**Pneumatic vacuum slit valve: gate, flange and actuator**

**Who and why**
- Builders of 300 mm wafer tools must shut off one vacuum chamber from the next between wafers.
- They have the valve body. We supply the air-driven unit that bolts under it and moves the gate.

**Volume and cost**
- 400 a year, at a factory cost under €2,200.

**Must fit**
- Flange face 440 x 60 mm; eight M8 threads at 410 and 222 by 44 mm; two 6 mm pins 263 mm apart on one screw row. The gate's plane lies 2.5 mm off the middle, toward the pins.
- Slot 32 x 336 mm. Its seat runs at two levels, 51.15 and 87.15 mm from the flange face, joined at the ends; all of it faces the flange.
- Plastic strips 10.9 mm apart can take side pressure from the gate.
- Air fittings G1/8 (ISO 228); four-pole M12 A-coded cable (IEC 61076-2-101).

**Room and mass**
- 70 mm thick, centred on the flange; 300 mm deep from the flange face, without cable.
- Under 7 kg: one technician lifts it from below.

**Duty**
- Air 4 to 7 bar. The tool can trap air in the closing line if supply fails.
- Vacuum to 1e-9 mbar, leak under 1e-9 mbar l/s.
- Holds 1.2 bar across the closed gate, either way; opens against 30 mbar.
- Moves within 1.5 s, without rubbing at the seat.
- One million cycles between services.
- 150 °C bake; position sensing may come off.
- Separate open and closed contacts, 24 V, 0.1 A. "Closed" only within 0.5 mm of the end.
- Gate exchanged in ten minutes with one key, and never fitted backwards.

**Our shop**
- A vacuum equipment firm with machining, grinding, clean assembly and leak testing. Foundries, forges, extruders, moulders, press and sheet shops, welders, gear cutters, heat treaters and platers are in reach.

# The design

**What the seat and the air supply demand**

1. **Travel.** The seat levels are 36 mm apart, so the gate travels 36 mm. Open, its tip stands 51.5 mm from the flange face, 1.6 mm clear of the slot.

2. **Closing force.** The seal loop has two runs of about 409 mm and two end turns of 9 mm, 835 mm in all. I allow 780 N, or 0.93 N/mm, for a slim rubber ridge. It must be there at 4 bar.

3. **Side load.** 1.2 bar on about 13,000 mm² is 1.6 kN. Two 12 mm shafts, 143 mm from seal middle to bush, would see 780 x 143 / 168 = 664 MPa. So the gate is 10.5 mm thick and leans on the strips after 0.2 mm. The shafts then carry only about 50 N each, 43 MPa.

**Getting 780 N out of a 60 mm flange**

4. **One cylinder, geared 2:1.** A direct central cylinder needs a 51 mm bore for 780 N at 4 bar, even without friction. The gate's plane is only 27.5 mm from the flange's near edge, which leaves 1.9 mm for a 2.4 mm seal groove. Two direct cylinders would fit, but only the gate would keep them in step, and they double the air seals. I choose one 40 mm bore with a 12 mm shaft and 72 mm stroke. At 4 bar it pulls 0.4 x 1,144 = 457 N, and the gears double that to 915 N.

5. **Cylinder between the shafts.** Behind the gears, piston and stroke alone would add 92 mm to a body that ends at 248 mm, and break the 300 mm limit. The flange, or bonnet, also caps the cylinder. That saves a separate head, which the cost aim favours.

6. **Double rack and rolling gears.** The piston pulls a double-sided rack. It rolls two 18-tooth, module 1.5 gears along fixed racks, so their axles move half as far with twice the force. Opening at 7 bar gives 880 N at the piston and 440 N per tooth row, about 80 MPa at the tooth root. Racks and gears are nitrided 42CrMo4. A bar beside the piston shaft keeps the rack from turning.

7. **Squeeze set on each side.** The piston stops on the bonnet, metal to metal, so air pressure can't crush the seal. An M10 adjuster behind each fixed rack sets 0.35 mm of squeeze; one turn moves that side of the gate 0.75 mm.

8. **Air holds the gate shut.** A spring that still gives 780 N when closed would leave 1,005 - 780 = 225 N of the opening force at 4 bar for its rise over 36 mm. That is 6 N/mm, so it would be compressed by 125 mm even when closed. It doesn't fit. The tool must trap the closing air instead.

**Keeping grease and air out of the vacuum**

9. **Welded bellows.** Sliding shaft seals would carry grease and gas inward at each stroke. A formed bellows, working over perhaps a quarter of its length, needs about 144 mm. Edge-welded bellows, 26 x 14 mm, work between 29 and 65 mm. Closed is their free length, so they are never stretched. A PEEK sleeve on each shaft guides them.

10. **A tube round each bellows.** It carries the vacuum wall from bonnet to bellows flange through static O-rings squeezed 24%, and locates the actuator. Gate shafts, bellows flanges and tubes are 316L.

**A gate that seals in one straight push**

11. **Bonded seal.** The loop turns from one gate face to the other on a 2.8 mm radius, too tight for a cord in a groove. So an FKM ridge 3.5 mm high is moulded on, with a key groove under it. Every part of it meets the seat squarely or at 45 degrees, so it should barely rub.

12. **Gate clamps.** Two slotted tabs enter forks on the shafts, each clamped by one M4 screw between a conical washer and a conical nut. One turn frees the gate. The nut's neck runs in a recess on one tab face only, but with its screw loosened much further the nut can back out and let a reversed gate in. So each fork also has a fixed 2 mm pin, and its tab a groove for that pin on the same face only. A reversed gate stops there about 10 mm short.

**Signals that survive a bake**

13. **Removable indicator.** Two microswitches, their plate and the M12 plug are wired as one unit and lift out together. A cam on the rack works them. The closed switch trips on a ramp, and slots in the plate let it be set to the gate's last 0.3 mm.

14. **Air on the narrow side.** A 14 mm port block on the broad face would reach 39 mm from the gate's plane, where the room ends at 32.5 mm on one face and 37.5 mm on the other. Each port has a 1.2 mm throttle.

**Making 400 a year**

- Bonnet, gate, actuator body and air adapter: milled from 6061-T6 plate, with rounded inside corners. A steel bonnet would add about 2.2 kg and break the mass limit.
- Gate seal: compression moulded on the gate in open plates, so no parting line crosses the ridge.
- Shafts: turned, milled and ground, with thin weld lips. Bellows: stamped diaphragms, edge welded and aged.
- Tubes, flanges, piston, gland, clamp cones and guide bar: turned, with chamfers or lead-ins where seals pass.
- Body: hard anodised, then honed in the bore.
- Racks and gears: teeth cut, nitrided, then seats finished.
- Straps, lug, switch plate and covers: laser-cut sheet, which needs no press tools.
- Bought: O-rings, bushes, guide ring, screws, pins, circlips, switches and plug; also the two ball valves and the double-ended key, which the model below leaves out.

**Assembly, from the cylinder outward**

1. Press the bushes into the body; fit gland and circlip.
2. Lay in drive rack and lug; insert piston and guide bar; tighten the rack nut.
3. Press a pin into each shaft's fork. Weld each bellows to shaft and flange, leak test, add guide, O-rings and tube, and insert the unit.
4. Put the clamp parts in the forks; screw on the bonnet with its pins and captive screws.
5. Fit fixed racks, adjusters, gears and straps, both sides timed alike.
6. Lower in the wired indicator and set its closed switch; fit adapter, covers and label.
7. Fit the bonnet seal. Run the shafts out, slide on the gate, and tighten its screws to 1.6 N m. Set the squeeze.

**Check against the brief**

- Flange: met, 440 x 60 mm, with M8 screws at 410 and 222 by 44 mm, pins 263 mm apart and the gate's plane 2.5 mm toward them. Seat: met, the closed ridge would reach 51.5 and 87.5 mm, 0.35 mm past each level. Strips: met, a 10.5 mm gate between 10.9 mm. Fittings and cable: met, two G1/8 ports and a four-pin M12 A plug.
- Depth: met, 262 mm to the plug's nose, of 300 allowed. Thickness: met, 30.7 mm from the flange's middle to the farthest screw head, of 35 allowed.
- Mass: met, 6.1 kg, under the 7 kg limit.
- Sealing at 4 bar: to be tested. 915 N plus 63 N from atmosphere in the bellows leaves 198 N for friction above 780 N. The ridge's 0.35 mm give is an estimate.
- Vacuum and leak rate: to be tested on each unit with helium.
- 1.2 bar either way: not shown at 4 bar. The ridge's two runs lie 5.6 mm apart across the gate, so pressure from the pins' side also pushes it open, with 0.12 x 2,240 = 269 N. That leaves 978 - 269 = 709 N before friction, 71 N short of 780. The bore must grow: 44 mm, in a slightly thicker body, would leave 920 N before friction. Then to be tested; it relies on the strips.
- Opening against 30 mbar: to be tested. About 40 N sideways bends each shaft to 17 MPa.
- Time: to be tested, estimated at 0.5 to 0.8 s. Rubbing at the seat: to be tested; the motion is straight.
- One million cycles: to be tested. The guide sleeve ends 17 mm short of the bellows' fixed end when closed. The bellows' fatigue life, and whether they stay straight over that length, have to be worked out with their maker first.
- Bake: to be tested, with the indicator out; its closed point must be set again afterwards.
- Contacts and the 0.5 mm signal: to be tested after setting.
- Gate exchange: time to be tested. One key: met by a double-ended key that comes with the unit, 6 mm for the flange screws and 3 mm for the gate screws. Backward fitting: barred, however slack the gate screws are. The fork pins stop a reversed gate's 12 mm tabs about 2 mm inside the forks, and the screws lie 4 mm inside. To pass the pins it must shift 4.6 + 1 - 2.25 = 3.35 mm sideways, and its slots, with 0.25 mm of play, then miss the screws.
- Cost: not costed; quotes for 400 a year must be set against the €2,200 before release. The single cylinder, the bonnet as its head and the laser-cut sheet serve it.

Trade-offs, still open until the buyer agrees to the valves and rules below: if trapped air is lost, only about 60 N pushes toward closed, too little to seal. The tool therefore needs a check valve and an impulse valve, and must vent the unit before hand work. At 7 bar the gate can crush fingers with 2 x 880 = 1,760 N, so two lockable ball valves come with each unit, one for each air line, to be fitted between those valves and the unit. Shut, they vent the unit's side. Both must be locked shut before hand work, and the unit must not be run without them. New piston seals mean taking the bonnet off and a new helium test.

design.py (build123d, millimetres) builds the pieces and their assembly, and ends with product, the parts list, where each made piece names the folder of its shop programs. Its other words: bodies: what moves as one, the first standing still; joins: how the copies of a body hold; joints: a tree, each at 0 in the pose drawn; flexible: thin and springy; stops: copies that meet at the end of a range; couples: gears, screws, belts and cables; followers: pushed along until they touch; springs: their two ends; order: each copy with the way it comes from, and how far; show: about six seconds of the product at work; stands: false if it is held, hung or bolted down; mounted: what a wall, door or bench holds; hosted: borne by the machine named in part_of; planet: wheels on a carrier; part_of: the larger machine; yearly: how many are made in a year; spec: the ratings, loads, sizes and flows of such a product; harnesses: wires and cables with their ends, holds and runs, cut to length; tolerances: datums, sizes and fits that matter, by piece. Part 1 of 2:

FILE: design.py
"""Pneumatic vacuum slit valve: gate, bonnet and actuator, gate open. The stroke runs along y from the bonnet's vacuum face."""

import math

from build123d import *


SLOT_H, SEAT_LAND = 32, 2  # the valve body's slot, a special size below the 50 of SEMI E21.1, and the metal between it and each seat
STROKE = SLOT_H + 2 * SEAT_LAND  # gate travel
PISTON_STROKE = 2 * STROKE
SHAFT_X = 66
EDGE, BURR = 0.5, 0.3  # edge breaks, and those of holes
LEAD = 1.5  # length of the 30 degree lead-ins that O-rings pass
LEAD_R = LEAD * math.tan(math.radians(30))
PLAY = 0.06  # off the shaft in sliding fits
END_PLAY = 0.2  # of tubes, gland and straps
CLEAR = {3: 3.4, 4: 4.5, 5: 5.5, 6: 6.6}  # clearance holes
TAPPED = {3: (8, 10), 4: (8, 10.5), 5: (10.5, 13), 8: (14, 16)}  # blind holes: depth of thread, depth drilled
PITCH = {2: 0.4, 3: 0.5, 4: 0.7, 5: 0.8, 8: 1.25, 9.73: 0.907, 10: 1.5, 16: 1.5}
SIDES = (1, -1)

# Bonnet: mates with the valve body by eight M8, two pins and an O-ring
BONNET_L, BONNET_W, BONNET_R = 440, 60, 5
BONNET_T = 18
OFFSET = 2.5  # the gate's plane above the bonnet's middle
AXIS_Z = BONNET_W / 2 + OFFSET
ROW, MOUNT_X = 22, (111, 205)
MOUNTS = [(s * x, t * ROW - OFFSET) for x in MOUNT_X for s in SIDES for t in SIDES]
MOUNT_D, MOUNT_BORE, MOUNT_DEPTH = 8, 10.5, 11  # each screw's thread lies free in its bore, and a short thread behind keeps it captive
CAPTIVE_L, CAPTIVE_THREAD, CAPTIVE_WAIST, CAPTIVE_SUNK = 30, 10, 6.2, 1  # behind its tip
PIN_D, PIN_L, PIN_DEPTH, PIN_X = 6, 24, 11, 131.5
PIN_GRIP = 0.02  # their holes are reamed this much under
PINS = [(s * PIN_X, ROW - OFFSET) for s in SIDES]
SHAFTS = [(s * SHAFT_X, 0) for s in SIDES]
OPENING = 29
LOOP_L, LOOP_W, LOOP_R, BULGE_R, BLEND_R = 432.5, 17.5, 4.5, 18.3, 10  # middle line of the bonnet seal
LOOP_CORD, LOOP_GROOVE_W, LOOP_GROOVE_H = 3.53, 4.2, 2.75
SNIFF_W, SNIFF_H = 3, 1.2  # helium test groove
TIE_X, TIE_Z, TIE_L = 14, 19.5, 60  # four M5 round each shaft hold the actuator
TIES = [(x + s * TIE_X, t * TIE_Z) for x, _ in SHAFTS for s in SIDES for t in SIDES]
CAP_D, CAP_SHIFT = 45, 12  # middle line of the ring on which the bonnet caps the cylinder
CORD, GROOVE_W, GROOVE_H = 1.78, 2.4, 1.35  # static O-rings
WELL_D, WELL_H, FEED_W, FEED_H = 28, 8, 4, 3  # room for the piston's boss, and the air's way to it

# Gate: x along it, y from its lower edge, z through it.
# Shut against 1.2 bar (1.6 kN) it shifts 0.2 and leans on the plastic pressure strips of the valve body; the shafts carry only that bend.
GATE_L, GATE_T, GATE_GAP = 406, 10.5, 1
GATE_MID, GATE_RISE = 29, STROKE / 2  # ends at half height; tip and shoulder lie this far above and below
RUN_X, END_X, SLOPE_R = 171, 189, 10  # the seal's loop goes round the slot
SKIN, BEAD_Z = 1, 2.8
BEAD_H, CROWN_R, BEAD_FLANK = 3.5, 0.7, 20  # a slim ridge of FKM 60 Shore A, which gives 0.35 under 0.9 N/mm
KEY_W, KEY_H = 2, 1.5  # groove under the ridge, into which the rubber is bonded
TAB_W, TAB_L, TAB_T, TAB_R, TAB_LEAD = 16, 12, 6, 3.5, 2
RAMP = math.tan(math.radians(30))  # of the tabs' lead-ins and the washers' cones
FORK_L, FORK_PLAY = 13, 0.3  # the play lies on the washer's side
CLAMP_AT, CLAMP_HOLE, CLAMP_SINK, CLAMP_L = 6, 6.2, 8.5, 20
CONE_NECK, NECK_WAY_W, NECK_WAY_H = 6, 6.6, 2.3  # each nut's neck runs in a recess of its tab
FORK_PIN_D, FORK_PIN_L, FORK_PIN_X, FORK_PIN_AT, FORK_PIN_PROUD, PIN_WAY_W = 2, 6, 4.6, 2.5, 2, 4  # a fixed pin in each fork runs in a groove beside that recess, so the gate goes on one way round only
NUT_D, NUT_H, NUT_PROUD = 9.5, 9, 1
CONE_D, CONE_TIP, CONE_BORE, CONE_HOLE = 7.8, 6, 4.2, 8  # the washer slides in one cheek and seats in the tab's countersink
CONE_H = (CONE_D - CONE_TIP) / 2 * RAMP
COLLAR_D, COLLAR_L, COLLAR_TOP, COLLAR_TAPER = 9, 2.5, 7, 1.5
COLLAR_BORE, COLLAR_DEPTH = 9.2, 2.8  # its floor keeps a slack washer out of the fork

# Gate shaft, from its forked end
HEAD_D, HEAD_L, VENT_D, VENT_H = 18, 25, 2, 0.5
CHEEK = (HEAD_D - TAB_T) / 2
SHAFT_D, SHAFT_L, EYE_AT, FLAT_L, FLAT_T = 12, 167, 161, 14, 8
LIP_T = 1  # weld lips
BELLOWS_OD, BELLOWS_ID, BELLOWS_L = 26, 14, 29
BELLOWS_FREE = BELLOWS_L + STROKE  # it is never stretched
GUIDE_D, GUIDE_L, GUIDE_SEAT_D, GUIDE_SEAT_L = 13.6, 48, 12.08, 10  # a sleeve on the shaft keeps the bellows from buckling
BELLOWS_Y = HEAD_L + LIP_T - GATE_GAP
SEAT_D = 32  # bores in which the tube's two O-rings seal
FLANGE_T, NECK_D, NECK_L, FLANGE_BORE = 8, 22, 2, 14.5
FLANGE_L = LIP_T + NECK_L + FLANGE_T
FLOOR_Y = BELLOWS_Y + BELLOWS_L + FLANGE_L
TUBE_OD, TUBE_ID, SPIGOT_L, TUBE_ROOM = 35.8, 27.5, 7, 36  # the two tubes also set the actuator to the bonnet
TUBE_Y = BONNET_T - SPIGOT_L
TUBE_L = FLOOR_Y - END_PLAY - TUBE_Y
TUBE_RING, FLANGE_RING = 3, 6.5  # middles of their grooves

# Cylinder: double acting, run in PFPE grease like bushes and gears
BORE, PISTON_D, PISTON_T, BOSS_D, BOSS_H, BOSS_FLATS = 40, 39.6, 20, 20, 7, 17
AIR_CORD, AIR_GROOVE_W, AIR_GROOVE_H = 2.62, 3.5, 2.15
PISTON_SEAL, PISTON_GUIDE = 15, 6.5  # middles of its grooves, from the shaft's side
WEAR_ID, WEAR_W, WEAR_GROOVE_W, WEAR_GAP = 37, 6, 6.2, 2  # split guide ring
GLAND_Y = BONNET_T + PISTON_T + PISTON_STROKE
GLAND_D, GLAND_L, GLAND_FLANGE_D, GLAND_FLANGE_T, HEAD_WALL = 22, 19, 28, 4, 12
GLAND_SEAL, GLAND_RING = 3.5, 9  # middles of the inner and outer groove
GLAND_CLIP_AT = GLAND_FLANGE_T + HEAD_WALL + END_PLAY
BORE_END = GLAND_Y + GLAND_FLANGE_T
ROD_D, ROD_L, STUD_D, FRONT_STUD, REAR_STUD, REAR_THREAD, RELIEF_D, RELIEF_W = 12, 96, 8, 12, 27, 11, 6.2, 2.5
ROD_SUNK, ROD_LEAD_R = 4, 0.5  # the shaft centres the piston; its seal's lead-in leaves the rack a shoulder
SOCKET, SOCKET_L, SOCKET_PILOT = 4, 4, (4.1, 5.5)  # a key holds the shaft while its threads are tightened
BAR_D, BAR_X, BAR_L, BAR_SEAT, BAR_HOLE, BAR_WAY, BAR_WAY_Y = 8, 34, 126, 8.1, 8.5, 10, 100
# DIN 471: groove diameter, groove width, thickness, lug height, back width, plier hole, lug width, gap
GLAND_CLIP, BOLT_CLIP = (21, 1.3, 1.2, 4.2, 2.8, 2, 4, 3.6), (5.7, 0.8, 0.7, 2.7, 1.3, 1.2, 2.4, 1.5)

# Gear train
MODULE, TEETH, PRESSURE_ANGLE, BACKLASH, FACE = 1.5, 18, 20, 0.1, 12
GEAR_R = MODULE * TEETH / 2
BOLT_D, BOLT_L, BOLT_PLAY = 6, 25, 0.03
SHAFT_BUSH, GEAR_BUSH = (SHAFT_D, 14, 20), (BOLT_D, 8, 10)  # bore, outside, length
STRAP_PITCH, STRAP_W, STRAP_T, STRAP_Z = 22, 14, 3, 6.6
SPACER_D, SPACER_BORE, SPACER_L = 10, 6.1, STRAP_Z - FLAT_T / 2
SHIM_D, SHIM_T = 12, 0.5
CLIP_Z = STRAP_Z + STRAP_T + SHIM_T + END_PLAY
EYE_Y = EYE_AT - GATE_GAP
GEAR_Y = EYE_Y + STRAP_PITCH
RACK_L, RACK_GAPS, RACK_BACK, RACK_SCREWS, RACK_TAPPED = 53, 11, 12.5, 27, (7.3, 8.6)
FIXED_Y, DRIVE_Y = GEAR_Y - STROKE / 2, GEAR_Y + STROKE / 2
DRIVE_X, LEG_X, LEG_R, YOKE_T, YOKE_HOLE = SHAFT_X - GEAR_R, 43, 4.5, 16, 8.1
YOKE_Y = GLAND_Y - ROD_SUNK + ROD_L
LUG_Y = YOKE_Y + YOKE_T
ADJUSTER_X, ADJUSTER_D, ADJUSTER_L = 86, 10, 30  # they back the fixed racks, and are set to squeeze the seal 0.35 with the piston on its stop

# Actuator body
BODY_T = 50
BODY_X, SHOULDER_Y, TAIL_X, BODY_END, BODY_R = 103, 212, 70, 248, 3
WINDOW_X = SHAFT_X + GEAR_R + RACK_BACK
WINDOW_Y, GEAR_ROOM_Y, RACK_ROOM_X, RACK_ROOM_Y, NICHE_X, NICHE_Y, CYLINDER_X = 116, 200, 57, 230, 22, 244, 25
POCKET_Y, WEB_Z, CORNER_R = 68, 14, 6.5
CHANNEL_X, CHANNEL_W, CHANNEL_Y, CHANNEL_Z = 48.5, 15, 94, -7  # for the drive rack's legs
ENTRY_D, ENTRY_Y, BUSH_STOP, SHAFT_HOLE = 18, 72, 114, 12.5  # both bushes are pressed in from the front, up to a shoulder
BUSH_PILOT = 13.8  # as drilled; the reamer stops short of the shoulder
BUSH_Y = [BUSH_STOP - n * SHAFT_BUSH[2] for n in (2, 1)]
DRIVER_D = 6.6  # a long hexagon bit reaches each actuator screw through the rear wall
AIR_D, AIR_Z, AIR_X, OPEN_Y, CLOSE_Y = 3, -10, -24, 90, BORE_END - 2  # air drillings
AIR_DEPTHS = BODY_X - BORE / 4, BODY_X + AIR_X + 2, OPEN_Y - BONNET_T + 2  # closing; opening, across and along
LEAK_Y = (FLOOR_Y + ENTRY_Y) / 2  # the bellows breathe and are leak tested here
SINK_D, SINK_WALL = 14, 5  # counterbores of the rack screws
RACK_SCREW_Y = [FIXED_Y + s * RACK_SCREWS / 2 for s in SIDES]
LABEL_W, LABEL_H, LABEL_R, LABEL_T, LABEL_Y = 42, 18, 1.5, 0.2, 133
SPARE_Y, SPARE_Z = 120, 14.5  # two empty M3
COVER_T, COVER_Y, COVER_INSET = 1, 50, 1
COVER_SCREWS = [(s * x, y) for x, y in ((96, 56), (63, 236)) for s in SIDES]

# Air adapter with two G1/8 ports (ISO 228)
ADAPTER_L, ADAPTER_W, ADAPTER_T, ADAPTER_R, ADAPTER_SINK, ADAPTER_GRIP = 54, 20, 14, 2, 6, 6
ADAPTER_Y, ADAPTER_Z = (OPEN_Y + CLOSE_Y) / 2, -6.5  # clear of the key for the bonnet screws
ADAPTER_SCREWS = [(s * 22.5, t * 5.5) for s in SIDES for t in SIDES]
PORTS = [(y - ADAPTER_Y, 0) for y in (OPEN_Y, CLOSE_Y)]
OUTLETS = [(x, ADAPTER_Z - AIR_Z) for x, _ in PORTS]
PORT_D, PORT_TAPPED = 9.73, (8, 10)
THROTTLE_D = 1.2  # behind each port: a stroke takes 0.5 to 0.8 s
PORT_RING, PORT_CORD, PORT_SEAT_D, PORT_SEAT_H = 5, 1.5, 8, 1.15

# Position indicator: plate, switches and plug are wired on the bench, and lift out as one for a bake
SHEET_T = 2
LUG_X, LUG_END, LUG_H, LUG_TOP, LUG_HOLE = -17, 9, 16, 20, 8.4
LUG_PIN_X, LUG_PIN_D, LUG_PIN_L, LUG_PIN_PROUD, LUG_PIN_HOLE = -12, 3, 10, 3, 3.3  # it keeps the lug from turning with the nut
CAM_AT, CAM_DWELL, CAM_RAMP, CAM_RISE = 11, 3, 3, 3
PLATE_X, PLATE_Y = (-52, -27), (96, 240)
PLATE_SET = 2  # slots along the stroke: the closed switch is set to trip in the gate's last 0.3, once the seal touches
PLATE_SCREWS = [(-33, 101), (-33, 109), (-33, 235), (-45, 235)]
SWITCH_AT = [(-34.4, 200), (-33.4, 138.7)]  # open: its roller ends on the cam's dwell; closed: on the ramp
SWITCH_L, SWITCH_H, SWITCH_T, SWITCH_FOOT, SWITCH_PITCH, SWITCH_HOLE = 19.8, 10.2, 6.4, 2.9, 9.5, 2.35
HINGE, LEVER_L, LEVER_W, LEVER_LIFT, LEVER_SWING, LEVER_PRESSED = (-8.6, 7.6, SWITCH_T / 2), 16, 3.6, 12.5, 10.5, 8.9
ROLLER_D, ROLLER_RISE, PLUNGER_X, PLUNGER_D = 4.8, 3.4, -2.5, 2
TERMINAL_X, TERMINAL_L, TERMINAL_W, TERMINAL_T = {"COM": -8, "NO": 0.8, "NC": 8}, 6.4, 3.2, 0.5
PLUG_D, PLUG_HEX, PLUG_HEX_H, PLUG_NOSE, PLUG_TAIL, PLUG_CUP = 16, 20, 4, 14, 8, 3  # M12 A plug (IEC 61076-2-101), panel thread M16 x 1.5
PLUG_Z, NOTCH_W, PLUG_NUT = 13, 16.2, (20, 3)  # its nut clamps it in a notch that is open to the cover
PLUG_THREAD, PLUG_BORE, PLUG_KEY_W, PLUG_KEY_H, PLUG_KEY_AT = 12, 8.6, 1.1, 0.9, 270  # M12 x 1 for the tool's cable; the coding key lies toward the upper cover
PLUG_PIN_D, PLUG_CIRCLE, CUP_D, CUP_DEPTH = 1, 5, 1.4, 2.5
PLUG_PINS = [Rot(Z=PLUG_KEY_AT - 45 + 90 * n) * Pos(X=PLUG_CIRCLE / 2) for n in range(4)]  # 1 to 4 anticlockwise on its face, the key between 1 and 2

# Wiring: two floating contacts that the tool feeds with 24 V and fuses; no wire crosses a joint
WIRE, SIGNAL_AMPS, BUNDLE_D = "AWG22 PTFE", 0.1, 3.4
# The leads of pins 1 to 4: switch (1 gate open, 2 gate closed), its terminal, colour, free lengths at the switch and at the plug
LEADS = [(1, "COM", "brown", 26, 24), (1, "NO", "white", 17, 27), (2, "COM", "blue", 13, 28), (2, "NO", "black", 22, 25)]
SHRINK_WALL, SHRINK_PAST, SHRINK_GRIP = 0.4, 2, 0.06  # a shrink sleeve covers each solder joint and ends on the insulation
BRIDGE_W, BAND_SLOT_W, BAND_SLOT_L = 4, 2, 5.5  # the switch plate's bridges for cable ties, 2.5 wide, of heat-stabilised nylon
LANE_X, BAND_Y = PLATE_X[0] + BRIDGE_W / 2, (156, 182, 214)  # along the plate, which keeps the wires out of the gears
ARM_Y, ARM_END, ARM_BAND_X = 227.5, -15, -20  # its arm holds them behind the lug, and relieves the plug's cups
CORNER_L = 37  # of the bundle between the last two ties, clear of the plate's screws

CUT = Mode.SUBTRACT


def rod(d, z0, z1, mode=Mode.ADD):
    """A cylinder along z at each current location."""
    with Locations((0, 0, (z0 + z1) / 2)):
        Cylinder(d / 2, abs(z1 - z0), mode=mode)


def taper(d0, z0, d1, z1, mode=Mode.ADD):
    with Locations((0, 0, (z0 + z1) / 2)):
        Cone(d0 / 2, d1 / 2, z1 - z0, mode=mode)


def groove(d0, d1, z, width):
    """A turned groove between two diameters, with its middle at z."""
    with BuildPart() as ring:
        rod(max(d0, d1), z - width / 2, z + width / 2)
        Hole(min(d0, d1) / 2, abs(z) + width)
    add(ring.part, mode=CUT)


def drilled(d, depth):
    """A blind hole down from each current location, ending in the drill's point."""
    rod(d, -depth, 0, CUT)
    taper(0, -depth - d / 2 * math.tan(math.radians(20)), d, -depth, CUT)


def deburred(d):
    taper(d - 2 * BURR, -2 * BURR, d + 2 * BURR, 0, CUT)


def tapped(d, depths=None):
    thread, depth = depths or TAPPED[d]
    drilled(round(d - PITCH[d], 1), depth)
    rod(d, -thread, 0, CUT)


def rims(part, d, *heights):
    """The round edges of one diameter at these heights."""
    return [e for e in part.edges().filter_by(GeomType.CIRCLE) if abs(2 * e.radius - d) < 1e-3 and any(abs(e.arc_center.Z - z) < 1e-3 for z in heights)]


def symmetric(half):
    """An outline that is symmetric about y, from the corners (x, y, radius) of its right half in rising order."""
    corners = half + [(-x, y, r) for x, y, r in reversed(half)]
    with BuildSketch() as outline:
        Polygon(*[c[:2] for c in corners], align=None)
        for x, y, r in corners:
            if r:
                fillet(outline.vertices().sort_by_distance((x, y))[0], r)
    return outline.sketch


def cord(outline, d):
    """An O-ring laid along an outline."""
    path = outline.wire()
    with BuildPart() as ring:
        with BuildSketch(Plane(path @ 0, z_dir=path % 0)):
            Circle(d / 2)
        sweep(path=path)
    return ring.part


def seal_loop(grow=0):
    with BuildSketch() as loop:
        RectangleRounded(LOOP_L + 2 * grow, LOOP_W + 2 * grow, LOOP_R + grow)
        with Locations(*SHAFTS):
            Circle(BULGE_R + grow)
        fillet(loop.vertices().filter_by(lambda v: abs(abs(v.X) - SHAFT_X) < BULGE_R + grow), BLEND_R - grow)
    return loop.sketch


def cap_loop(grow=0):
    with BuildSketch() as loop:
        with Locations((-CAP_SHIFT / 2, 0)):
            SlotCenterToCenter(CAP_SHIFT, CAP_D + 2 * grow)
    return loop.sketch


def make_bonnet():
    back = Plane.XY.offset(-BONNET_T)
    with BuildPart() as bonnet:
        with BuildSketch():
            with Locations((0, -OFFSET)):
                RectangleRounded(BONNET_L, BONNET_W, BONNET_R)
        extrude(amount=-BONNET_T)
        chamfer(bonnet.edges().filter_by(Plane.XY), EDGE)
        with BuildSketch():
            add(seal_loop(LOOP_GROOVE_W / 2))
            add(seal_loop(-LOOP_GROOVE_W / 2), mode=CUT)
        extrude(amount=-LOOP_GROOVE_H, mode=CUT)
        with BuildSketch(Plane.XZ):
            Rectangle(SNIFF_W, 2 * SNIFF_H)
            Trapezoid(SNIFF_W + 4 * EDGE, 2 * EDGE, 45, rotation=180)
        extrude(amount=BONNET_W, both=True, mode=CUT)
        with Locations(*MOUNTS):
            CounterBoreHole(MOUNT_D / 2, MOUNT_BORE / 2, MOUNT_DEPTH)
            deburred(MOUNT_BORE)
        with Locations(*PINS):
            rod(PIN_D - PIN_GRIP, -PIN_DEPTH, 0, CUT)
            drilled(PIN_D - 0.2, PIN_DEPTH + 2)
        with Locations(*SHAFTS):
            Hole(OPENING / 2)
            deburred(OPENING)
            rod(SEAT_D, -BONNET_T, EDGE - TUBE_Y, CUT)
            taper(SEAT_D + 2 * LEAD_R, -BONNET_T, SEAT_D, LEAD - BONNET_T, CUT)
        with BuildSketch(back):
            add(cap_loop(GROOVE_W / 2))
            add(cap_loop(-GROOVE_W / 2), mode=CUT)
        extrude(amount=GROOVE_H, mode=CUT)
        rod(WELL_D, -BONNET_T, WELL_H - BONNET_T, CUT)
        with BuildSketch(back):
            SlotCenterPoint((AIR_X / 2, AIR_Z / 2), (AIR_X, AIR_Z), FEED_W)
        extrude(amount=FEED_H, mode=CUT)
        with Locations(*[Location((x, y, -BONNET_T), (180, 0, 0)) for x, y in TIES]):
            tapped(5)
    return bonnet.part


def make_bonnet_seal():
    return cord(seal_loop((LOOP_CORD - LOOP_GROOVE_W) / 2), LOOP_CORD)


def make_cylinder_seal():
    return cord(cap_loop(), CORD)


def gate_outline(rise):
    """The gate up to the land of the seal's run on the tip (+) or on the shoulder (-)."""
    return symmetric([(GATE_L / 2, 0, 0), (GATE_L / 2, GATE_MID, 0), (END_X, GATE_MID, SLOPE_R), (RUN_X, GATE_MID + rise, SLOPE_R)])


def gate_land(rise):
    return Wire(gate_outline(rise).edges().filter_by(lambda e: e.bounding_box().min.Y > 1))


def gate_blank():
    """The blade with its two slotted tabs."""
    with BuildSketch() as blank:
        add(gate_outline(GATE_RISE))
        with Locations(*SHAFTS):
            Rectangle(TAB_W, 2 * TAB_L)
        fillet(blank.vertices().filter_by(lambda v: v.Y < 1 and abs(v.X) < RUN_X), TAB_R)
        with Locations(*[(x, -TAB_L) for x, _ in SHAFTS]):
            SlotCenterToCenter(2 * (TAB_L - CLAMP_AT), CLEAR[4], rotation=90, mode=CUT)
    return blank.sketch


def key_floor(rise):
    return gate_outline(rise).moved(Pos(Y=-KEY_H))


def make_gate():
    with BuildPart() as gate:
        with BuildSketch():
            add(gate_blank())
            add(gate_outline(GATE_RISE), mode=CUT)
        extrude(amount=TAB_T / 2, both=True)
        with BuildSketch(Plane.ZY):
            add(symmetric([(TAB_T / 2 - TAB_LEAD * RAMP, -TAB_L, 0), (TAB_T / 2 + (TAB_L - TAB_LEAD) * RAMP, 0, 0)]))
        extrude(amount=GATE_L / 2, both=True, mode=Mode.INTERSECT)
        for side in SIDES:
            rise = -side * GATE_RISE
            extrude(gate_outline(rise), GATE_T / 2, dir=(0, 0, side))
            with BuildSketch(Plane.XY.offset(side * BEAD_Z)):
                add(gate_outline(rise))
                add(key_floor(rise), mode=CUT)
            extrude(amount=KEY_W / 2, both=True, mode=CUT)
        with BuildSketch(Plane.XY.offset(TAB_T / 2)):
            with Locations(*[(x, -TAB_L) for x, _ in SHAFTS]):
                SlotCenterToCenter(2 * (TAB_L - CLAMP_AT), NECK_WAY_W, rotation=90)
            with Locations(*[(x - FORK_PIN_X, -TAB_L) for x, _ in SHAFTS]):
                SlotCenterToCenter(2 * (TAB_L - FORK_PIN_AT), PIN_WAY_W, rotation=90)
        extrude(amount=-NECK_WAY_H, mode=CUT)
        with Locations(*[Location((x, -CLAMP_AT, -TAB_T / 2), (180, 0, 0)) for x, _ in SHAFTS]):
            taper(0, -CONE_D / 2 * RAMP, CONE_D, 0, CUT)
    return gate.part


def bead_section(place):
    """The ridge, with its foot on the land and its crown toward -x."""
    flank = math.radians(BEAD_FLANK)
    x, y = BEAD_H - CROWN_R * (1 - math.sin(flank)), CROWN_R * math.cos(flank)
    foot = y + x * math.tan(flank)
    with BuildSketch(place) as section:
        with BuildLine():
            Polyline((-x, y), (0, foot), (0, -foot), (-x, -y))
            ThreePointArc((-x, -y), (-BEAD_H, 0), (-x, y))
        make_face()
    return section.sketch


def seal_form():
    """The seal before the gate is taken out of it: a skin on both lands, and one bead that turns at the ends."""
    turn_x = GATE_L / 2 - GATE_T / 2
    with BuildPart() as form:
        for side in SIDES:
            rise = -side * GATE_RISE
            with BuildSketch():
                offset(gate_outline(rise), SKIN, kind=Kind.INTERSECTION)
                Rectangle(GATE_L, 2 * GATE_MID, align=(Align.CENTER, Align.MIN), mode=Mode.INTERSECT)
            extrude(amount=GATE_T / 2, dir=(0, 0, side))
        for side in SIDES:
            land = gate_land(-side * GATE_RISE)
            short = GATE_T / 2 / land.length
            path = land.trim(short, 1 - short).moved(Pos(Z=side * BEAD_Z))
            sweep(bead_section(Plane(path @ 0, x_dir=(0, -1, 0), z_dir=path % 0)), path)
        for side in SIDES:
            start = Plane((side * turn_x, GATE_MID, BEAD_Z), x_dir=(0, -1, 0), z_dir=(1, 0, 0))
            revolve(bead_section(start), Axis((side * turn_x, 0, 0), (0, side, 0)), 180)
    return form.part


def make_gate_seal():
    with BuildPart() as seal:
        add(seal_form())
        add(make_gate(), mode=CUT)
    return seal.part


def make_gate_shaft():
    with BuildPart() as shaft:
        rod(HEAD_D, 0, HEAD_L)
        rod(BELLOWS_OD, HEAD_L, HEAD_L + LIP_T)
        rod(SHAFT_D - PLAY / 2, HEAD_L, SHAFT_L)
        rod(GUIDE_SEAT_D, HEAD_L, HEAD_L + LIP_T + GUIDE_SEAT_L)
        chamfer(rims(shaft, SHAFT_D - PLAY / 2, SHAFT_L), EDGE)
        with Locations((0, FORK_PLAY / 2)):
            Box(HEAD_D, TAB_T + FORK_PLAY, 2 * FORK_L, mode=CUT)
        with Locations(Location((0, -HEAD_D / 2, CLAMP_AT), (90, 0, 0))):
            CounterSinkHole(CLAMP_HOLE / 2, CLAMP_SINK / 2, HEAD_D / 2, 90)
        with Locations(Location((0, HEAD_D / 2, CLAMP_AT), (-90, 0, 0))):
            CounterBoreHole(CONE_HOLE / 2, COLLAR_BORE / 2, COLLAR_DEPTH, HEAD_D / 2)
        with Locations(Location((FORK_PIN_X, -HEAD_D / 2, FORK_PIN_AT), (90, 0, 0))):
            rod(FORK_PIN_D - PIN_GRIP, -HEAD_D / 2, 0, CUT)
        with Locations(Location((0, 0, VENT_H - VENT_D / 2), (90, 0, 0))):
            Hole(VENT_D / 2)  # vents the face under the gate
        with Locations(*[(0, s * FLAT_T, SHAFT_L) for s in SIDES]):
            Box(SHAFT_D, FLAT_T, 2 * FLAT_L, mode=CUT)
        with Locations(Location((0, 0, EYE_AT), (90, 0, 0))):
            Hole(BOLT_D / 2)
    return shaft.part


def make_conical_nut():
    """It seats in the fork's countersink; z = 0 is the shaft's skin."""
    with BuildPart() as nut:
        rod(CONE_NECK, NUT_PROUD - NUT_H, NUT_PROUD)
        taper(CONE_NECK, (CONE_NECK - CLAMP_SINK) / 2, NUT_D, (NUT_D - CLAMP_SINK) / 2)
        rod(NUT_D, (NUT_D - CLAMP_SINK) / 2, NUT_PROUD)
        Hole(2)  # M4
    return nut.part


def make_conical_washer():
    with BuildPart() as washer:
        taper(CONE_TIP, -CHEEK - CONE_H, CONE_D, -CHEEK)
        rod(CONE_D, -CHEEK, -COLLAR_L)
        rod(COLLAR_D, -COLLAR_L, -COLLAR_TAPER)
        taper(COLLAR_D, -COLLAR_TAPER, COLLAR_TOP, 0)
        Hole(CONE_BORE / 2)
    return washer.part


def sleeve(bore, d, length):
    with BuildPart() as part:
        rod(d, 0, length)
        Hole(bore / 2)
    return part.part


def make_bellows():
    return sleeve(BELLOWS_ID, BELLOWS_OD, BELLOWS_L)  # the room that its welded folds fill


def make_bellows_guide():
    with BuildPart() as guide:
        rod(GUIDE_D, 0, GUIDE_L)
        Hole(SHAFT_D / 2)
        chamfer(rims(guide, SHAFT_D, 0), BURR)
        chamfer(rims(guide, GUIDE_D, GUIDE_L), BURR, LEAD, reference=guide.faces().sort_by(Axis.Z)[-1])
    return guide.part


def make_bellows_flange():
    with BuildPart() as flange:
        rod(BELLOWS_OD, 0, LIP_T)
        rod(NECK_D, 0, FLANGE_L)
        rod(SEAT_D - PLAY, FLANGE_L - FLANGE_T, FLANGE_L)
        chamfer(rims(flange, SEAT_D - PLAY, FLANGE_L - FLANGE_T), EDGE)
        groove(SEAT_D, SEAT_D - 2 * GROOVE_H, FLANGE_RING, GROOVE_W)
        Hole(FLANGE_BORE / 2)
    return flange.part


def make_tube():
    with BuildPart() as tube:
        rod(SEAT_D - PLAY, 0, SPIGOT_L)
        rod(TUBE_OD, SPIGOT_L, TUBE_L)
        chamfer(rims(tube, SEAT_D - PLAY, 0) + rims(tube, TUBE_OD, TUBE_L), EDGE)
        groove(SEAT_D, SEAT_D - 2 * GROOVE_H, TUBE_RING, GROOVE_W)
        Hole(TUBE_ID / 2)
        rod(SEAT_D, TUBE_L - FLANGE_T, TUBE_L, CUT)
        taper(SEAT_D, TUBE_L - LEAD, SEAT_D + 2 * LEAD_R, TUBE_L, CUT)
    return tube.part


def body_outline(front=BONNET_T, inset=0, front_r=0):
    return symmetric([(BODY_X - inset, front, front_r), (BODY_X - inset, SHOULDER_Y - inset, BODY_R - inset),
                      (TAIL_X - inset, SHOULDER_Y - inset, CORNER_R + inset), (TAIL_X - inset, BODY_END - inset, BODY_R - inset)])


def window_outline():
    """The room of the gear train, right through the body."""
    return symmetric([(CYLINDER_X, BORE_END + HEAD_WALL, BODY_R), (CYLINDER_X, WINDOW_Y, CORNER_R), (WINDOW_X, WINDOW_Y, CORNER_R),
                      (WINDOW_X, GEAR_ROOM_Y, CORNER_R), (RACK_ROOM_X, GEAR_ROOM_Y, BODY_R), (RACK_ROOM_X, RACK_ROOM_Y, CORNER_R),
                      (NICHE_X, RACK_ROOM_Y, BODY_R), (NICHE_X, NICHE_Y, CORNER_R)])


def bays(x0, x1, y0, y1, sides=SIDES):
    """Pockets that open into the window."""
    with BuildSketch() as pockets:
        with Locations(*[(s * (x0 + x1) / 2, (y0 + y1) / 2) for s in sides]):
            RectangleRounded(x1 - x0, y1 - y0, CORNER_R)
    return pockets.sketch


def screw_bays():
    return bays(CYLINDER_X, WINDOW_X, POCKET_Y, WINDOW_Y + 2 * CORNER_R)


def leg_bays():
    return bays(CHANNEL_X - CHANNEL_W / 2, CHANNEL_X + CHANNEL_W / 2, CHANNEL_Y, WINDOW_Y + 2 * CORNER_R)


def ledge_bay():
    return bays(0, RACK_ROOM_X, RACK_ROOM_Y - 2 * CORNER_R, NICHE_Y, [-1])


def side(s, y, z=0, depth=0):
    """A place on the body's right (1) or left (-1) side, z outward."""
    return Plane((s * (BODY_X - depth), y, z), x_dir=(0, 1, 0), z_dir=(s, 0, 0)).location


def rearward(x, y, z=0):
    return Location((x, y, z), (-90, 0, 0))


def forward(x, y, z=0):
    return Location((x, y, z), (90, 0, 0))


def make_actuator_body():
    with BuildPart() as body:
        extrude(body_outline(), BODY_T / 2, both=True)
        chamfer(body.edges().filter_by(Plane.XY), EDGE)
        extrude(window_outline(), BODY_T, both=True, mode=CUT)
        for pockets, floor, way in ((screw_bays(), WEB_Z, 1), (screw_bays(), -WEB_Z, -1), (leg_bays(), CHANNEL_Z, 1), (ledge_bay(), WEB_Z, 1)):
            extrude(pockets.moved(Pos(Z=floor)), BODY_T, dir=(0, 0, way), mode=CUT)
        with Locations(rearward(0, 0)):  # cylinder and gland seat
            rod(BORE, BONNET_T, BORE_END, CUT)
            taper(BORE + 2 * LEAD_R, BONNET_T, BORE, BONNET_T + LEAD, CUT)
            rod(GLAND_D, BORE_END, BORE_END + HEAD_WALL, CUT)
            taper(GLAND_D + 2 * LEAD_R, BORE_END, GLAND_D, BORE_END + LEAD, CUT)
        with BuildSketch(Plane.XZ.offset(-BODY_END)):
            SlotCenterPoint((0, BODY_T / 2), (0, PLUG_Z), NOTCH_W)
        extrude(amount=BODY_END - NICHE_Y, mode=CUT)
        with Locations(*[rearward(x, 0) for x, _ in SHAFTS]):
            rod(TUBE_ROOM, BONNET_T, FLOOR_Y, CUT)
            rod(ENTRY_D, FLOOR_Y, ENTRY_Y, CUT)
            rod(BUSH_PILOT, ENTRY_Y, BUSH_STOP, CUT)
            rod(SHAFT_BUSH[1], ENTRY_Y, BUSH_STOP - EDGE, CUT)
            taper(SHAFT_BUSH[1] + 2 * LEAD_R, ENTRY_Y, SHAFT_BUSH[1], ENTRY_Y + LEAD, CUT)
            rod(SHAFT_HOLE, BUSH_STOP, WINDOW_Y, CUT)
        with Locations(*[rearward(x, 0, z) for x, z in TIES]):
            rod(CLEAR[5], BONNET_T, POCKET_Y, CUT)
            rod(DRIVER_D, GEAR_Y, BODY_END, CUT)
        with Locations(rearward(BAR_X, 0)):
            rod(BAR_SEAT, BONNET_T, WINDOW_Y + CORNER_R, CUT)
            rod(CLEAR[5], RACK_ROOM_Y, BODY_END, CUT)
            rod(SINK_D, RACK_ROOM_Y + SINK_WALL, BODY_END, CUT)
        with Locations(forward(BAR_X, BONNET_T)):
            drilled(BAR_WAY, BAR_WAY_Y - BONNET_T)
        with Locations(*[rearward(s * ADJUSTER_X, 0) for s in SIDES]):
            rod(ADJUSTER_D, GEAR_ROOM_Y - CORNER_R, SHOULDER_Y, CUT)
        with Locations(*[side(s, y) for s in SIDES for y in RACK_SCREW_Y]):  # oversize, so that the racks can be shifted
            CounterBoreHole(CLEAR[6] / 2, SINK_D / 2, BODY_X - WINDOW_X - SINK_WALL, BODY_X - WINDOW_X)
            deburred(SINK_D)
        with Locations(*[side(s, LEAK_Y) for s in SIDES]):
            drilled(AIR_D, BODY_X - SHAFT_X)
        for mouth, depth in zip((side(-1, CLOSE_Y, AIR_Z), side(-1, OPEN_Y, AIR_Z), forward(AIR_X, BONNET_T, AIR_Z)), AIR_DEPTHS):
            with Locations(mouth):
                drilled(AIR_D, depth)
        with Locations(*[side(1, SPARE_Y, s * SPARE_Z) for s in SIDES], *[side(-1, ADAPTER_Y + y, ADAPTER_Z + z) for y, z in ADAPTER_SCREWS]):
            tapped(3)
            deburred(3)
        with Locations(*[(x, y, WEB_Z) for x, y in PLATE_SCREWS]):
            tapped(3)
        with Locations(*[Rot(Y=turn) * Pos(x, y, BODY_T / 2) for turn in (0, 180) for x, y in COVER_SCREWS]):
            tapped(4)
    return body.part


def make_piston():
    with BuildPart() as piston:
        rod(PISTON_D, -PISTON_T, 0)
        rod(BOSS_D, -PISTON_T - BOSS_H, 0)
        chamfer(rims(piston, PISTON_D, 0, -PISTON_T), EDGE)
        groove(BORE, BORE - 2 * AIR_GROOVE_H, -PISTON_SEAL, AIR_GROOVE_W)
        groove(BORE, WEAR_ID, -PISTON_GUIDE, WEAR_GROOVE_W)
        with Locations(*[(0, s * BOSS_FLATS, -PISTON_T - BOSS_H) for s in SIDES]):
            Box(BOSS_D, BOSS_FLATS, 2 * (BOSS_H - 1), mode=CUT)
        rod(ROD_D, -ROD_SUNK, 0, CUT)
        deburred(ROD_D)
        with Locations((0, 0, -ROD_SUNK)):
            tapped(STUD_D)
    return piston.part


def make_piston_shaft():
    with BuildPart() as shaft:
        rod(ROD_D - PLAY, 0, ROD_L)
        chamfer(rims(shaft, ROD_D - PLAY, ROD_L), ROD_LEAD_R, LEAD, reference=shaft.faces().sort_by(Axis.Z)[-1])
        rod(STUD_D, -FRONT_STUD, ROD_L + REAR_STUD)
        chamfer(rims(shaft, STUD_D, -FRONT_STUD, ROD_L + REAR_STUD), 2 * EDGE)
        groove(STUD_D, RELIEF_D, -RELIEF_W / 2, RELIEF_W)
        hexagon(SOCKET, ROD_L + REAR_STUD - SOCKET_L, ROD_L + REAR_STUD, CUT)
        with Locations((0, 0, ROD_L + REAR_STUD)):
            drilled(*SOCKET_PILOT)
    return shaft.part


def make_gland():
    with BuildPart() as gland:
        rod(GLAND_FLANGE_D, 0, GLAND_FLANGE_T)
        rod(GLAND_D - PLAY, 0, GLAND_L)
        Hole(ROD_D / 2)
        chamfer(rims(gland, GLAND_D - PLAY, GLAND_L), EDGE)
        groove(ROD_D, ROD_D + 2 * AIR_GROOVE_H, GLAND_SEAL, AIR_GROOVE_W)
        groove(GLAND_D, GLAND_D - 2 * GROOVE_H, GLAND_RING, GROOVE_W)
        groove(GLAND_D, GLAND_CLIP[0], GLAND_CLIP_AT + GLAND_CLIP[1] / 2, GLAND_CLIP[1])
    return gland.part


def make_guide_bar():
    with BuildPart() as bar:
        rod(BAR_D, -BAR_L, 0)
        chamfer(rims(bar, BAR_D, 0), EDGE)
        tapped(5)
    return bar.part


def make_gear():
    base, root, tip = GEAR_R * math.cos(math.radians(PRESSURE_ANGLE)), GEAR_R - 1.25 * MODULE, GEAR_R + MODULE

    def flank(r, s):
        roll, at_pitch = math.acos(min(base / r, 1)), math.radians(PRESSURE_ANGLE)
        half = (math.pi * MODULE / 2 - BACKLASH) / (2 * GEAR_R) + math.tan(at_pitch) - at_pitch - math.tan(roll) + roll
        return r * math.cos(half), s * r * math.sin(half)

    with BuildSketch() as tooth:
        with BuildLine():
            for s in SIDES:
                Spline(*[flank(base + (tip - base) * k / 5, s) for k in range(6)])
                Line((0, 0), flank(base, s))
            ThreePointArc(flank(tip, 1), (tip, 0), flank(tip, -1))
        make_face()
    with BuildPart() as gear:
        with BuildSketch() as wheel:
            Circle(root)
            with PolarLocations(0, TEETH):
                add(tooth.sketch)
            fillet(wheel.vertices().filter_by(lambda v: abs(math.hypot(v.X, v.Y) - root) < 1e-3), 0.38 * MODULE)
        extrude(amount=FACE / 2, both=True)
        Hole(GEAR_BUSH[1] / 2)
    return gear.part


def rack_gaps():
    """The gaps of a rack whose pitch line is the y axis and whose teeth point to +x."""
    slope, half = math.tan(math.radians(PRESSURE_ANGLE)), math.pi * MODULE / 4
    with BuildSketch() as gaps:
        with GridLocations(0, math.pi * MODULE, 1, RACK_GAPS):
            Polygon(*[(x * MODULE, s * (half + x * MODULE * slope)) for x, s in ((-1.25, -1), (1, -1), (1, 1), (-1.25, 1))], align=None)
        fillet(gaps.vertices().group_by(Axis.X)[0], 0.3 * MODULE)
    return gaps.sketch


def drive_rack_outline():
    front, tip = YOKE_Y - DRIVE_Y, DRIVE_X + MODULE
    return symmetric([(LEG_X, front, LEG_R), (LEG_X, -RACK_L / 2, 0), (tip, -RACK_L / 2, 0), (tip, RACK_L / 2, 0), (LEG_X, RACK_L / 2, 0), (LEG_X, front + YOKE_T, LEG_R)])


def make_drive_rack():
    with BuildPart() as rack:
        with BuildSketch():
            add(drive_rack_outline())
            with PolarLocations(DRIVE_X, 2):
                add(rack_gaps(), mode=CUT)
        extrude(amount=FACE / 2, both=True)
        for x, d in ((0, YOKE_HOLE), (BAR_X, BAR_HOLE), (LUG_PIN_X, LUG_PIN_D)):
            with Locations(rearward(x, 0)):
                Hole(d / 2)
    return rack.part


def make_fixed_rack():
    with BuildPart() as rack:
        with BuildSketch():
            with Locations((MODULE, 0)):
                Rectangle(RACK_BACK + MODULE, RACK_L, align=(Align.MAX, Align.CENTER))
            add(rack_gaps(), mode=CUT)
        extrude(amount=FACE / 2, both=True)
        with Locations(*[Location((-RACK_BACK, s * RACK_SCREWS / 2, 0), (0, -90, 0)) for s in SIDES]):
            tapped(5, RACK_TAPPED)
    return rack.part


def make_strap():
    with BuildPart() as strap:
        with BuildSketch():
            SlotCenterToCenter(STRAP_PITCH, STRAP_W, rotation=90)
        extrude(amount=STRAP_T)
        with GridLocations(0, STRAP_PITCH, 1, 2):
            Hole(BOLT_D / 2)
    return strap.part


def make_strap_bolt():
    with BuildPart() as bolt:
        rod(BOLT_D - BOLT_PLAY, -BOLT_L / 2, BOLT_L / 2)
        chamfer(bolt.edges().filter_by(GeomType.CIRCLE), EDGE / 2)
        for s in SIDES:
            groove(BOLT_D, BOLT_CLIP[0], s * (CLIP_Z + BOLT_CLIP[1] / 2), BOLT_CLIP[1])
    return bolt.part


def make_distance_ring():
    return sleeve(SPACER_BORE, SPACER_D, SPACER_L)


def cam_corners():
    """The lug's cam, as x and the distance ahead of the lug's seat."""
    half = CAM_DWELL / 2
    return [(LUG_X, CAM_AT - half - CAM_RAMP), (LUG_X - CAM_RISE, CAM_AT - half), (LUG_X - CAM_RISE, CAM_AT + half),
            (LUG_X, CAM_AT + half + CAM_RAMP), (0, CAM_AT + half + CAM_RAMP)]


def lug_foot():
    """The lug up to its bend: clamped on the piston shaft, and pinned to the rack."""
    with BuildSketch() as foot:
        with Locations((LUG_X, -LUG_H / 2)):
            Rectangle(LUG_END - LUG_X, LUG_H, align=Align.MIN)
            Rectangle(-LUG_X, LUG_H / 2 + LUG_TOP - 2 * SHEET_T, align=Align.MIN)
        fillet(foot.vertices().filter_by(lambda v: v.Y < 0 or v.Y < LUG_H / 2 + 1 and v.X > LUG_X + 1), SHEET_T)
        Circle(LUG_HOLE / 2, mode=CUT)
        with Locations((LUG_PIN_X, 0)):
            Circle(LUG_PIN_HOLE / 2, mode=CUT)
    return foot.sketch


def make_lug():
    with BuildPart() as lug:
        extrude(lug_foot(), -SHEET_T)
        revolve(lug.faces().sort_by(Axis.Y)[-1], Axis((0, LUG_TOP - 2 * SHEET_T, SHEET_T), (1, 0, 0)), 90)
        with BuildSketch(Plane.XZ.offset(-LUG_TOP)):
            Polygon((LUG_X, SHEET_T), (0, SHEET_T), *reversed(cam_corners()), align=None)
        extrude(amount=SHEET_T)
    return lug.part


def switch_holes():
    return [(x, y + s * SWITCH_PITCH / 2) for x, y in SWITCH_AT for s in SIDES]


def make_switch_plate():
    beside = (BRIDGE_W + BAND_SLOT_W) / 2
    with BuildPart() as plate:
        with BuildSketch() as outline:
            with Locations((PLATE_X[0], PLATE_Y[0])):
                RectangleRounded(PLATE_X[1] - PLATE_X[0], PLATE_Y[1] - PLATE_Y[0], SHEET_T, align=Align.MIN)
            with Locations((ARM_END, ARM_Y)):
                RectangleRounded(ARM_END - LANE_X, BRIDGE_W + BAND_SLOT_W, SHEET_T / 2, align=(Align.MAX, Align.CENTER))
            fillet(outline.vertices().sort_by_distance((PLATE_X[1], ARM_Y))[:2], SHEET_T)
            with Locations(*PLATE_SCREWS):
                SlotCenterToCenter(PLATE_SET, CLEAR[3], rotation=90, mode=CUT)
            with Locations(*[(LANE_X + beside, y) for y in BAND_Y]):
                SlotOverall(BAND_SLOT_L, BAND_SLOT_W, rotation=90, mode=CUT)
            with Locations(*[(ARM_BAND_X, ARM_Y + s * beside) for s in SIDES]):  # a waist keeps the tie on the arm
                SlotOverall(BAND_SLOT_L, BAND_SLOT_W, mode=CUT)
        extrude(amount=SHEET_T)
        with Locations(*switch_holes()):
            Hole(1)  # M2
    return plate.part


def make_cover():
    with BuildPart() as cover:
        extrude(body_outline(COVER_Y, COVER_INSET, BODY_R - COVER_INSET), COVER_T)
        with Locations(*COVER_SCREWS):
            Hole(CLEAR[4] / 2)
    return cover.part


def make_air_adapter():
    with BuildPart() as adapter:
        with BuildSketch():
            RectangleRounded(ADAPTER_L, ADAPTER_W, ADAPTER_R)
        extrude(amount=ADAPTER_T)
        with Locations(*[(x, y, ADAPTER_T) for x, y in PORTS]):
            tapped(PORT_D, PORT_TAPPED)
        with Locations(*OUTLETS):
            Hole(THROTTLE_D / 2)
            rod(PORT_SEAT_D, 0, PORT_SEAT_H, CUT)
        with Locations(*[(x, y, ADAPTER_T) for x, y in ADAPTER_SCREWS]):
            CounterBoreHole(CLEAR[3] / 2, ADAPTER_SINK / 2, ADAPTER_T - ADAPTER_GRIP)
    return adapter.part


def make_label():
    with BuildPart() as label:
        with BuildSketch():
            RectangleRounded(LABEL_H, LABEL_W, LABEL_R)
        extrude(amount=LABEL_T)
    return label.part


# Bought parts


def hexagon(flats, z0, z1, mode=Mode.ADD):
    with BuildSketch(Plane.XY.offset(z0)) as section:
        RegularPolygon(flats / 2, 6, major_radius=False)
    extrude(section.sketch, z1 - z0, mode=mode)


def make_cap_screw(d, length):
    head, key = {2: (3.8, 1.5), 3: (5.5, 2.5), 4: (7, 3), 5: (8.5, 4), 8: (13, 6)}[d]
    with BuildPart() as screw:
        rod(d, -length, 0)
        rod(head, 0, d)
        chamfer(rims(screw, d, -length) + rims(screw, head, d), d / 10)
        hexagon(key, 0.45 * d, d, CUT)
    return screw.part


def make_bonnet_screw():
    with BuildPart() as screw:
        add(make_cap_screw(MOUNT_D, CAPTIVE_L))
        groove(MOUNT_D, CAPTIVE_WAIST, (CAPTIVE_THREAD - CAPTIVE_L) / 2, CAPTIVE_L - CAPTIVE_THREAD)
    return screw.part


def make_cover_screw():
    with BuildPart() as screw:
        with BuildSketch(Plane.XZ):
            with BuildLine():
                Polyline((1.55, 2.2), (0, 2.2), (0, -6), (1.55, -6), (2, -5.5), (2, 0), (3.8, 0), (3.8, 0.35))
                RadiusArc((1.55, 2.2), (3.8, 0.35), 5)
            make_face()
        revolve()
        hexagon(2.5, 0.9, 2.2, CUT)
    return screw.part


def make_adjuster():
    with BuildPart() as screw:
        rod(ADJUSTER_D, -ADJUSTER_L, 0)
        chamfer(rims(screw, ADJUSTER_D, -ADJUSTER_L), 0.6)
        hexagon(5, -10, 0, CUT)
    return screw.part


def make_nut(d, flats, height):
    with BuildPart() as nut:
        rod(1.16 * flats, 0, height)
        chamfer(nut.edges().filter_by(GeomType.CIRCLE), 0.06 * flats)
        hexagon(flats, 0, height, Mode.INTERSECT)
        Hole(d / 2)
    return nut.part


def make_pin(d, length):
    with BuildPart() as pin:
        rod(d, 0, length)
        chamfer(pin.edges().filter_by(GeomType.CIRCLE), d / 10)
    return pin.part


def make_shaft_bush():
    _, d, length = SHAFT_BUSH
    with BuildPart() as bush:
        add(sleeve(*SHAFT_BUSH))
        for end, z in ((0, 0), (-1, length)):
            chamfer(rims(bush, d, z), 0.3, 0.8, reference=bush.faces().sort_by(Axis.Z)[end])
    return bush.part


def split_sleeve(bore, d, length, gap):
    with BuildPart() as part:
        add(sleeve(bore, d, length))
        Box(d, gap, 2 * length, align=(Align.MIN, Align.CENTER, Align.CENTER), mode=CUT)
    return part.part


def make_guide_ring():
    return split_sleeve(WEAR_ID, BORE - PLAY, WEAR_W, WEAR_GAP)


def make_lug_pin():
    return split_sleeve(0.6 * LUG_PIN_D, LUG_PIN_D, LUG_PIN_L, 0.12 * LUG_PIN_D)


def make_o_ring(mean_d, d):
    with BuildPart() as ring:
        Torus(mean_d / 2, d / 2)
    return ring.part


def make_circlip(seat, _, thick, lug, back, hole, wide, gap):
    inner, across = seat / 2, (gap + wide) / 2
    with BuildPart() as ring:
        with BuildSketch():
            with Locations((0, 0.2 * back)):
                Circle(inner + 0.8 * back)
            with Locations(*[(s * across, -0.6 * inner) for s in SIDES]):
                Rectangle(wide, inner + lug, align=(Align.CENTER, Align.MAX))
            Circle(inner + lug, mode=Mode.INTERSECT)
            Circle(inner, mode=CUT)
            Rectangle(gap, inner + 2 * lug, align=(Align.CENTER, Align.MAX), mode=CUT)
            with Locations(*[(s * across, -math.sqrt((inner + lug - hole) ** 2 - across**2)) for s in SIDES]):
                Circle(hole / 2, mode=CUT)
        extrude(amount=thick)
    return ring.part


def make_switch_case():
    top = SWITCH_H - SWITCH_FOOT
    with BuildPart() as case:
        with Locations((0, top - SWITCH_H / 2, SWITCH_T / 2)):
            Box(SWITCH_L, SWITCH_H, SWITCH_T)
        with GridLocations(SWITCH_PITCH, 0, 2, 1):
            Hole(SWITCH_HOLE / 2)
        with Locations((PLUNGER_X, top - 1.4, SWITCH_T / 2)):
            Box(PLUNGER_D + 0.9, 2.8, PLUNGER_D + 0.1, mode=CUT)
        with Locations(HINGE):
            Cylinder(0.65, LEVER_W + 0.2, mode=CUT)
    return case.part

def make_switch_lever():
    under = HINGE[1] + (PLUNGER_X - HINGE[0]) * math.tan(math.radians(LEVER_LIFT))
    with BuildPart() as lever:
        with Locations(Location(HINGE, (0, 0, LEVER_LIFT))):
            Cylinder(0.6, LEVER_W)
            Box(LEVER_L, 0.3, LEVER_W, align=(Align.MIN, Align.CENTER, Align.CENTER))
            with Locations(*[(LEVER_L, ROLLER_RISE / 2 + 0.3, s * (LEVER_W / 2 - 0.15)) for s in SIDES]):
                Box(2, ROLLER_RISE + 0.9, 0.3)
            with Locations((LEVER_L, ROLLER_RISE)):
                Cylinder(ROLLER_D / 2, LEVER_W - 0.6)
        with Locations(rearward(PLUNGER_X, 0, SWITCH_T / 2)):
            rod(PLUNGER_D, SWITCH_H - SWITCH_FOOT - 1, under - 0.1)
    return lever.part


def make_switch_terminals():
    with BuildPart() as tabs:
        with Locations(*[(x, -SWITCH_FOOT - TERMINAL_L / 2, SWITCH_T / 2) for x in TERMINAL_X.values()]):
            Box(TERMINAL_T, TERMINAL_L, TERMINAL_W)
            with Locations(Location((0, -1, 0), (0, 90, 0))):
                Cylinder(0.8, 1, mode=CUT)
    return tabs.part


def make_terminal_sleeve():
    with BuildPart() as tube:
        with BuildSketch():
            Ellipse(CUP_D / 2 + SHRINK_WALL, TERMINAL_W / 2 + SHRINK_WALL)
            Rectangle(TERMINAL_T - SHRINK_GRIP, TERMINAL_W - SHRINK_GRIP, mode=CUT)
            Circle(CUP_D / 2, mode=CUT)
        extrude(amount=TERMINAL_L + SHRINK_PAST)
    return tube.part


def make_cup_sleeve():
    return sleeve(CUP_D - SHRINK_GRIP, CUP_D + 2 * SHRINK_WALL, PLUG_CUP + SHRINK_PAST)


def make_plug_shell():
    with BuildPart() as shell:
        rod(PLUG_D, -PLUG_TAIL, 0)
        hexagon(PLUG_HEX, 0, PLUG_HEX_H)
        rod(PLUG_THREAD, 0, PLUG_NOSE)
        Hole(PLUG_BORE / 2)
        with Locations(Rot(Z=PLUG_KEY_AT) * Pos(PLUG_BORE / 2, 0, (PLUG_HEX_H + PLUG_NOSE) / 2)):
            Box(2 * PLUG_KEY_H, PLUG_KEY_W, PLUG_NOSE - PLUG_HEX_H)
    return shell.part


def make_plug_insert():
    with BuildPart() as insert:
        rod(PLUG_BORE, -PLUG_TAIL, PLUG_HEX_H)
        with Locations(*PLUG_PINS):
            Hole(PLUG_PIN_D / 2)
    return insert.part


def make_plug_pins():
    with BuildPart() as pins:
        with Locations(*PLUG_PINS):
            rod(PLUG_PIN_D, -PLUG_TAIL, PLUG_NOSE - 2)
            with Locations((0, 0, -PLUG_TAIL - PLUG_CUP)):  # solder cups
                rod(CUP_D, 0, PLUG_CUP)
                rod(PLUG_PIN_D, 0, CUP_DEPTH, CUT)
    return pins.part


UP = Pos(Z=AXIS_Z)
FACES = [UP, UP * Rot(Y=180)]  # the actuator's upper and lower half
BOLTS = [(x, y) for y in (EYE_Y, GEAR_Y) for x, _ in SHAFTS]
CLAMPS = [UP * Pos(x, CLAMP_AT - GATE_GAP) for x, _ in SHAFTS]
RACK_SEATS = [UP * side(s, y, depth=BODY_X - WINDOW_X - SINK_WALL) for s in SIDES for y in RACK_SCREW_Y]
TIE_SEATS = [UP * rearward(x, POCKET_Y, z) for x, z in TIES]
BAR_SEAT_AT = UP * rearward(BAR_X, RACK_ROOM_Y + SINK_WALL)
ADAPTER = UP * side(-1, ADAPTER_Y, ADAPTER_Z)
SWITCHES = [UP * Plane((*at, WEB_Z + SHEET_T + SWITCH_T / 2), x_dir=(0, s, 0), z_dir=(0, 0, -s)).offset(-SWITCH_T / 2).location for s, at in zip(SIDES, SWITCH_AT)]
PLUG_SEAT = UP * rearward(0, BODY_END, PLUG_Z)
TIPS = [SWITCHES[switch - 1] * rearward(TERMINAL_X[name], -SWITCH_FOOT - TERMINAL_L, SWITCH_T / 2) for switch, name, *_ in LEADS]
CUPS = [PLUG_SEAT * pin * Pos(Z=-PLUG_TAIL - PLUG_CUP) for pin in PLUG_PINS]
ROLL = math.degrees(STROKE / GEAR_R)  # the gears' turn in one stroke
SWAY = math.degrees(BACKLASH / 2 / math.tan(math.radians(PRESSURE_ANGLE)) / STRAP_PITCH)  # by which a gear centres itself between its racks

if __name__ == "__main__":
    shaft, bellows, flange, tube = make_gate_shaft(), make_bellows(), make_bellows_flange(), make_tube()
    gear, fixed_rack, strap, bolt, spacer, cover = make_gear(), make_fixed_rack(), make_strap(), make_strap_bolt(), make_distance_ring(), make_cover()
    washer, shim, clip = sleeve(5.3, 10, 1), sleeve(BOLT_D + PLAY, SHIM_D, SHIM_T), make_circlip(*BOLT_CLIP)
    bonnet_screw, tie_screw, short_screw, cover_screw = make_bonnet_screw(), make_cap_screw(5, TIE_L), make_cap_screw(5, 12), make_cover_screw()
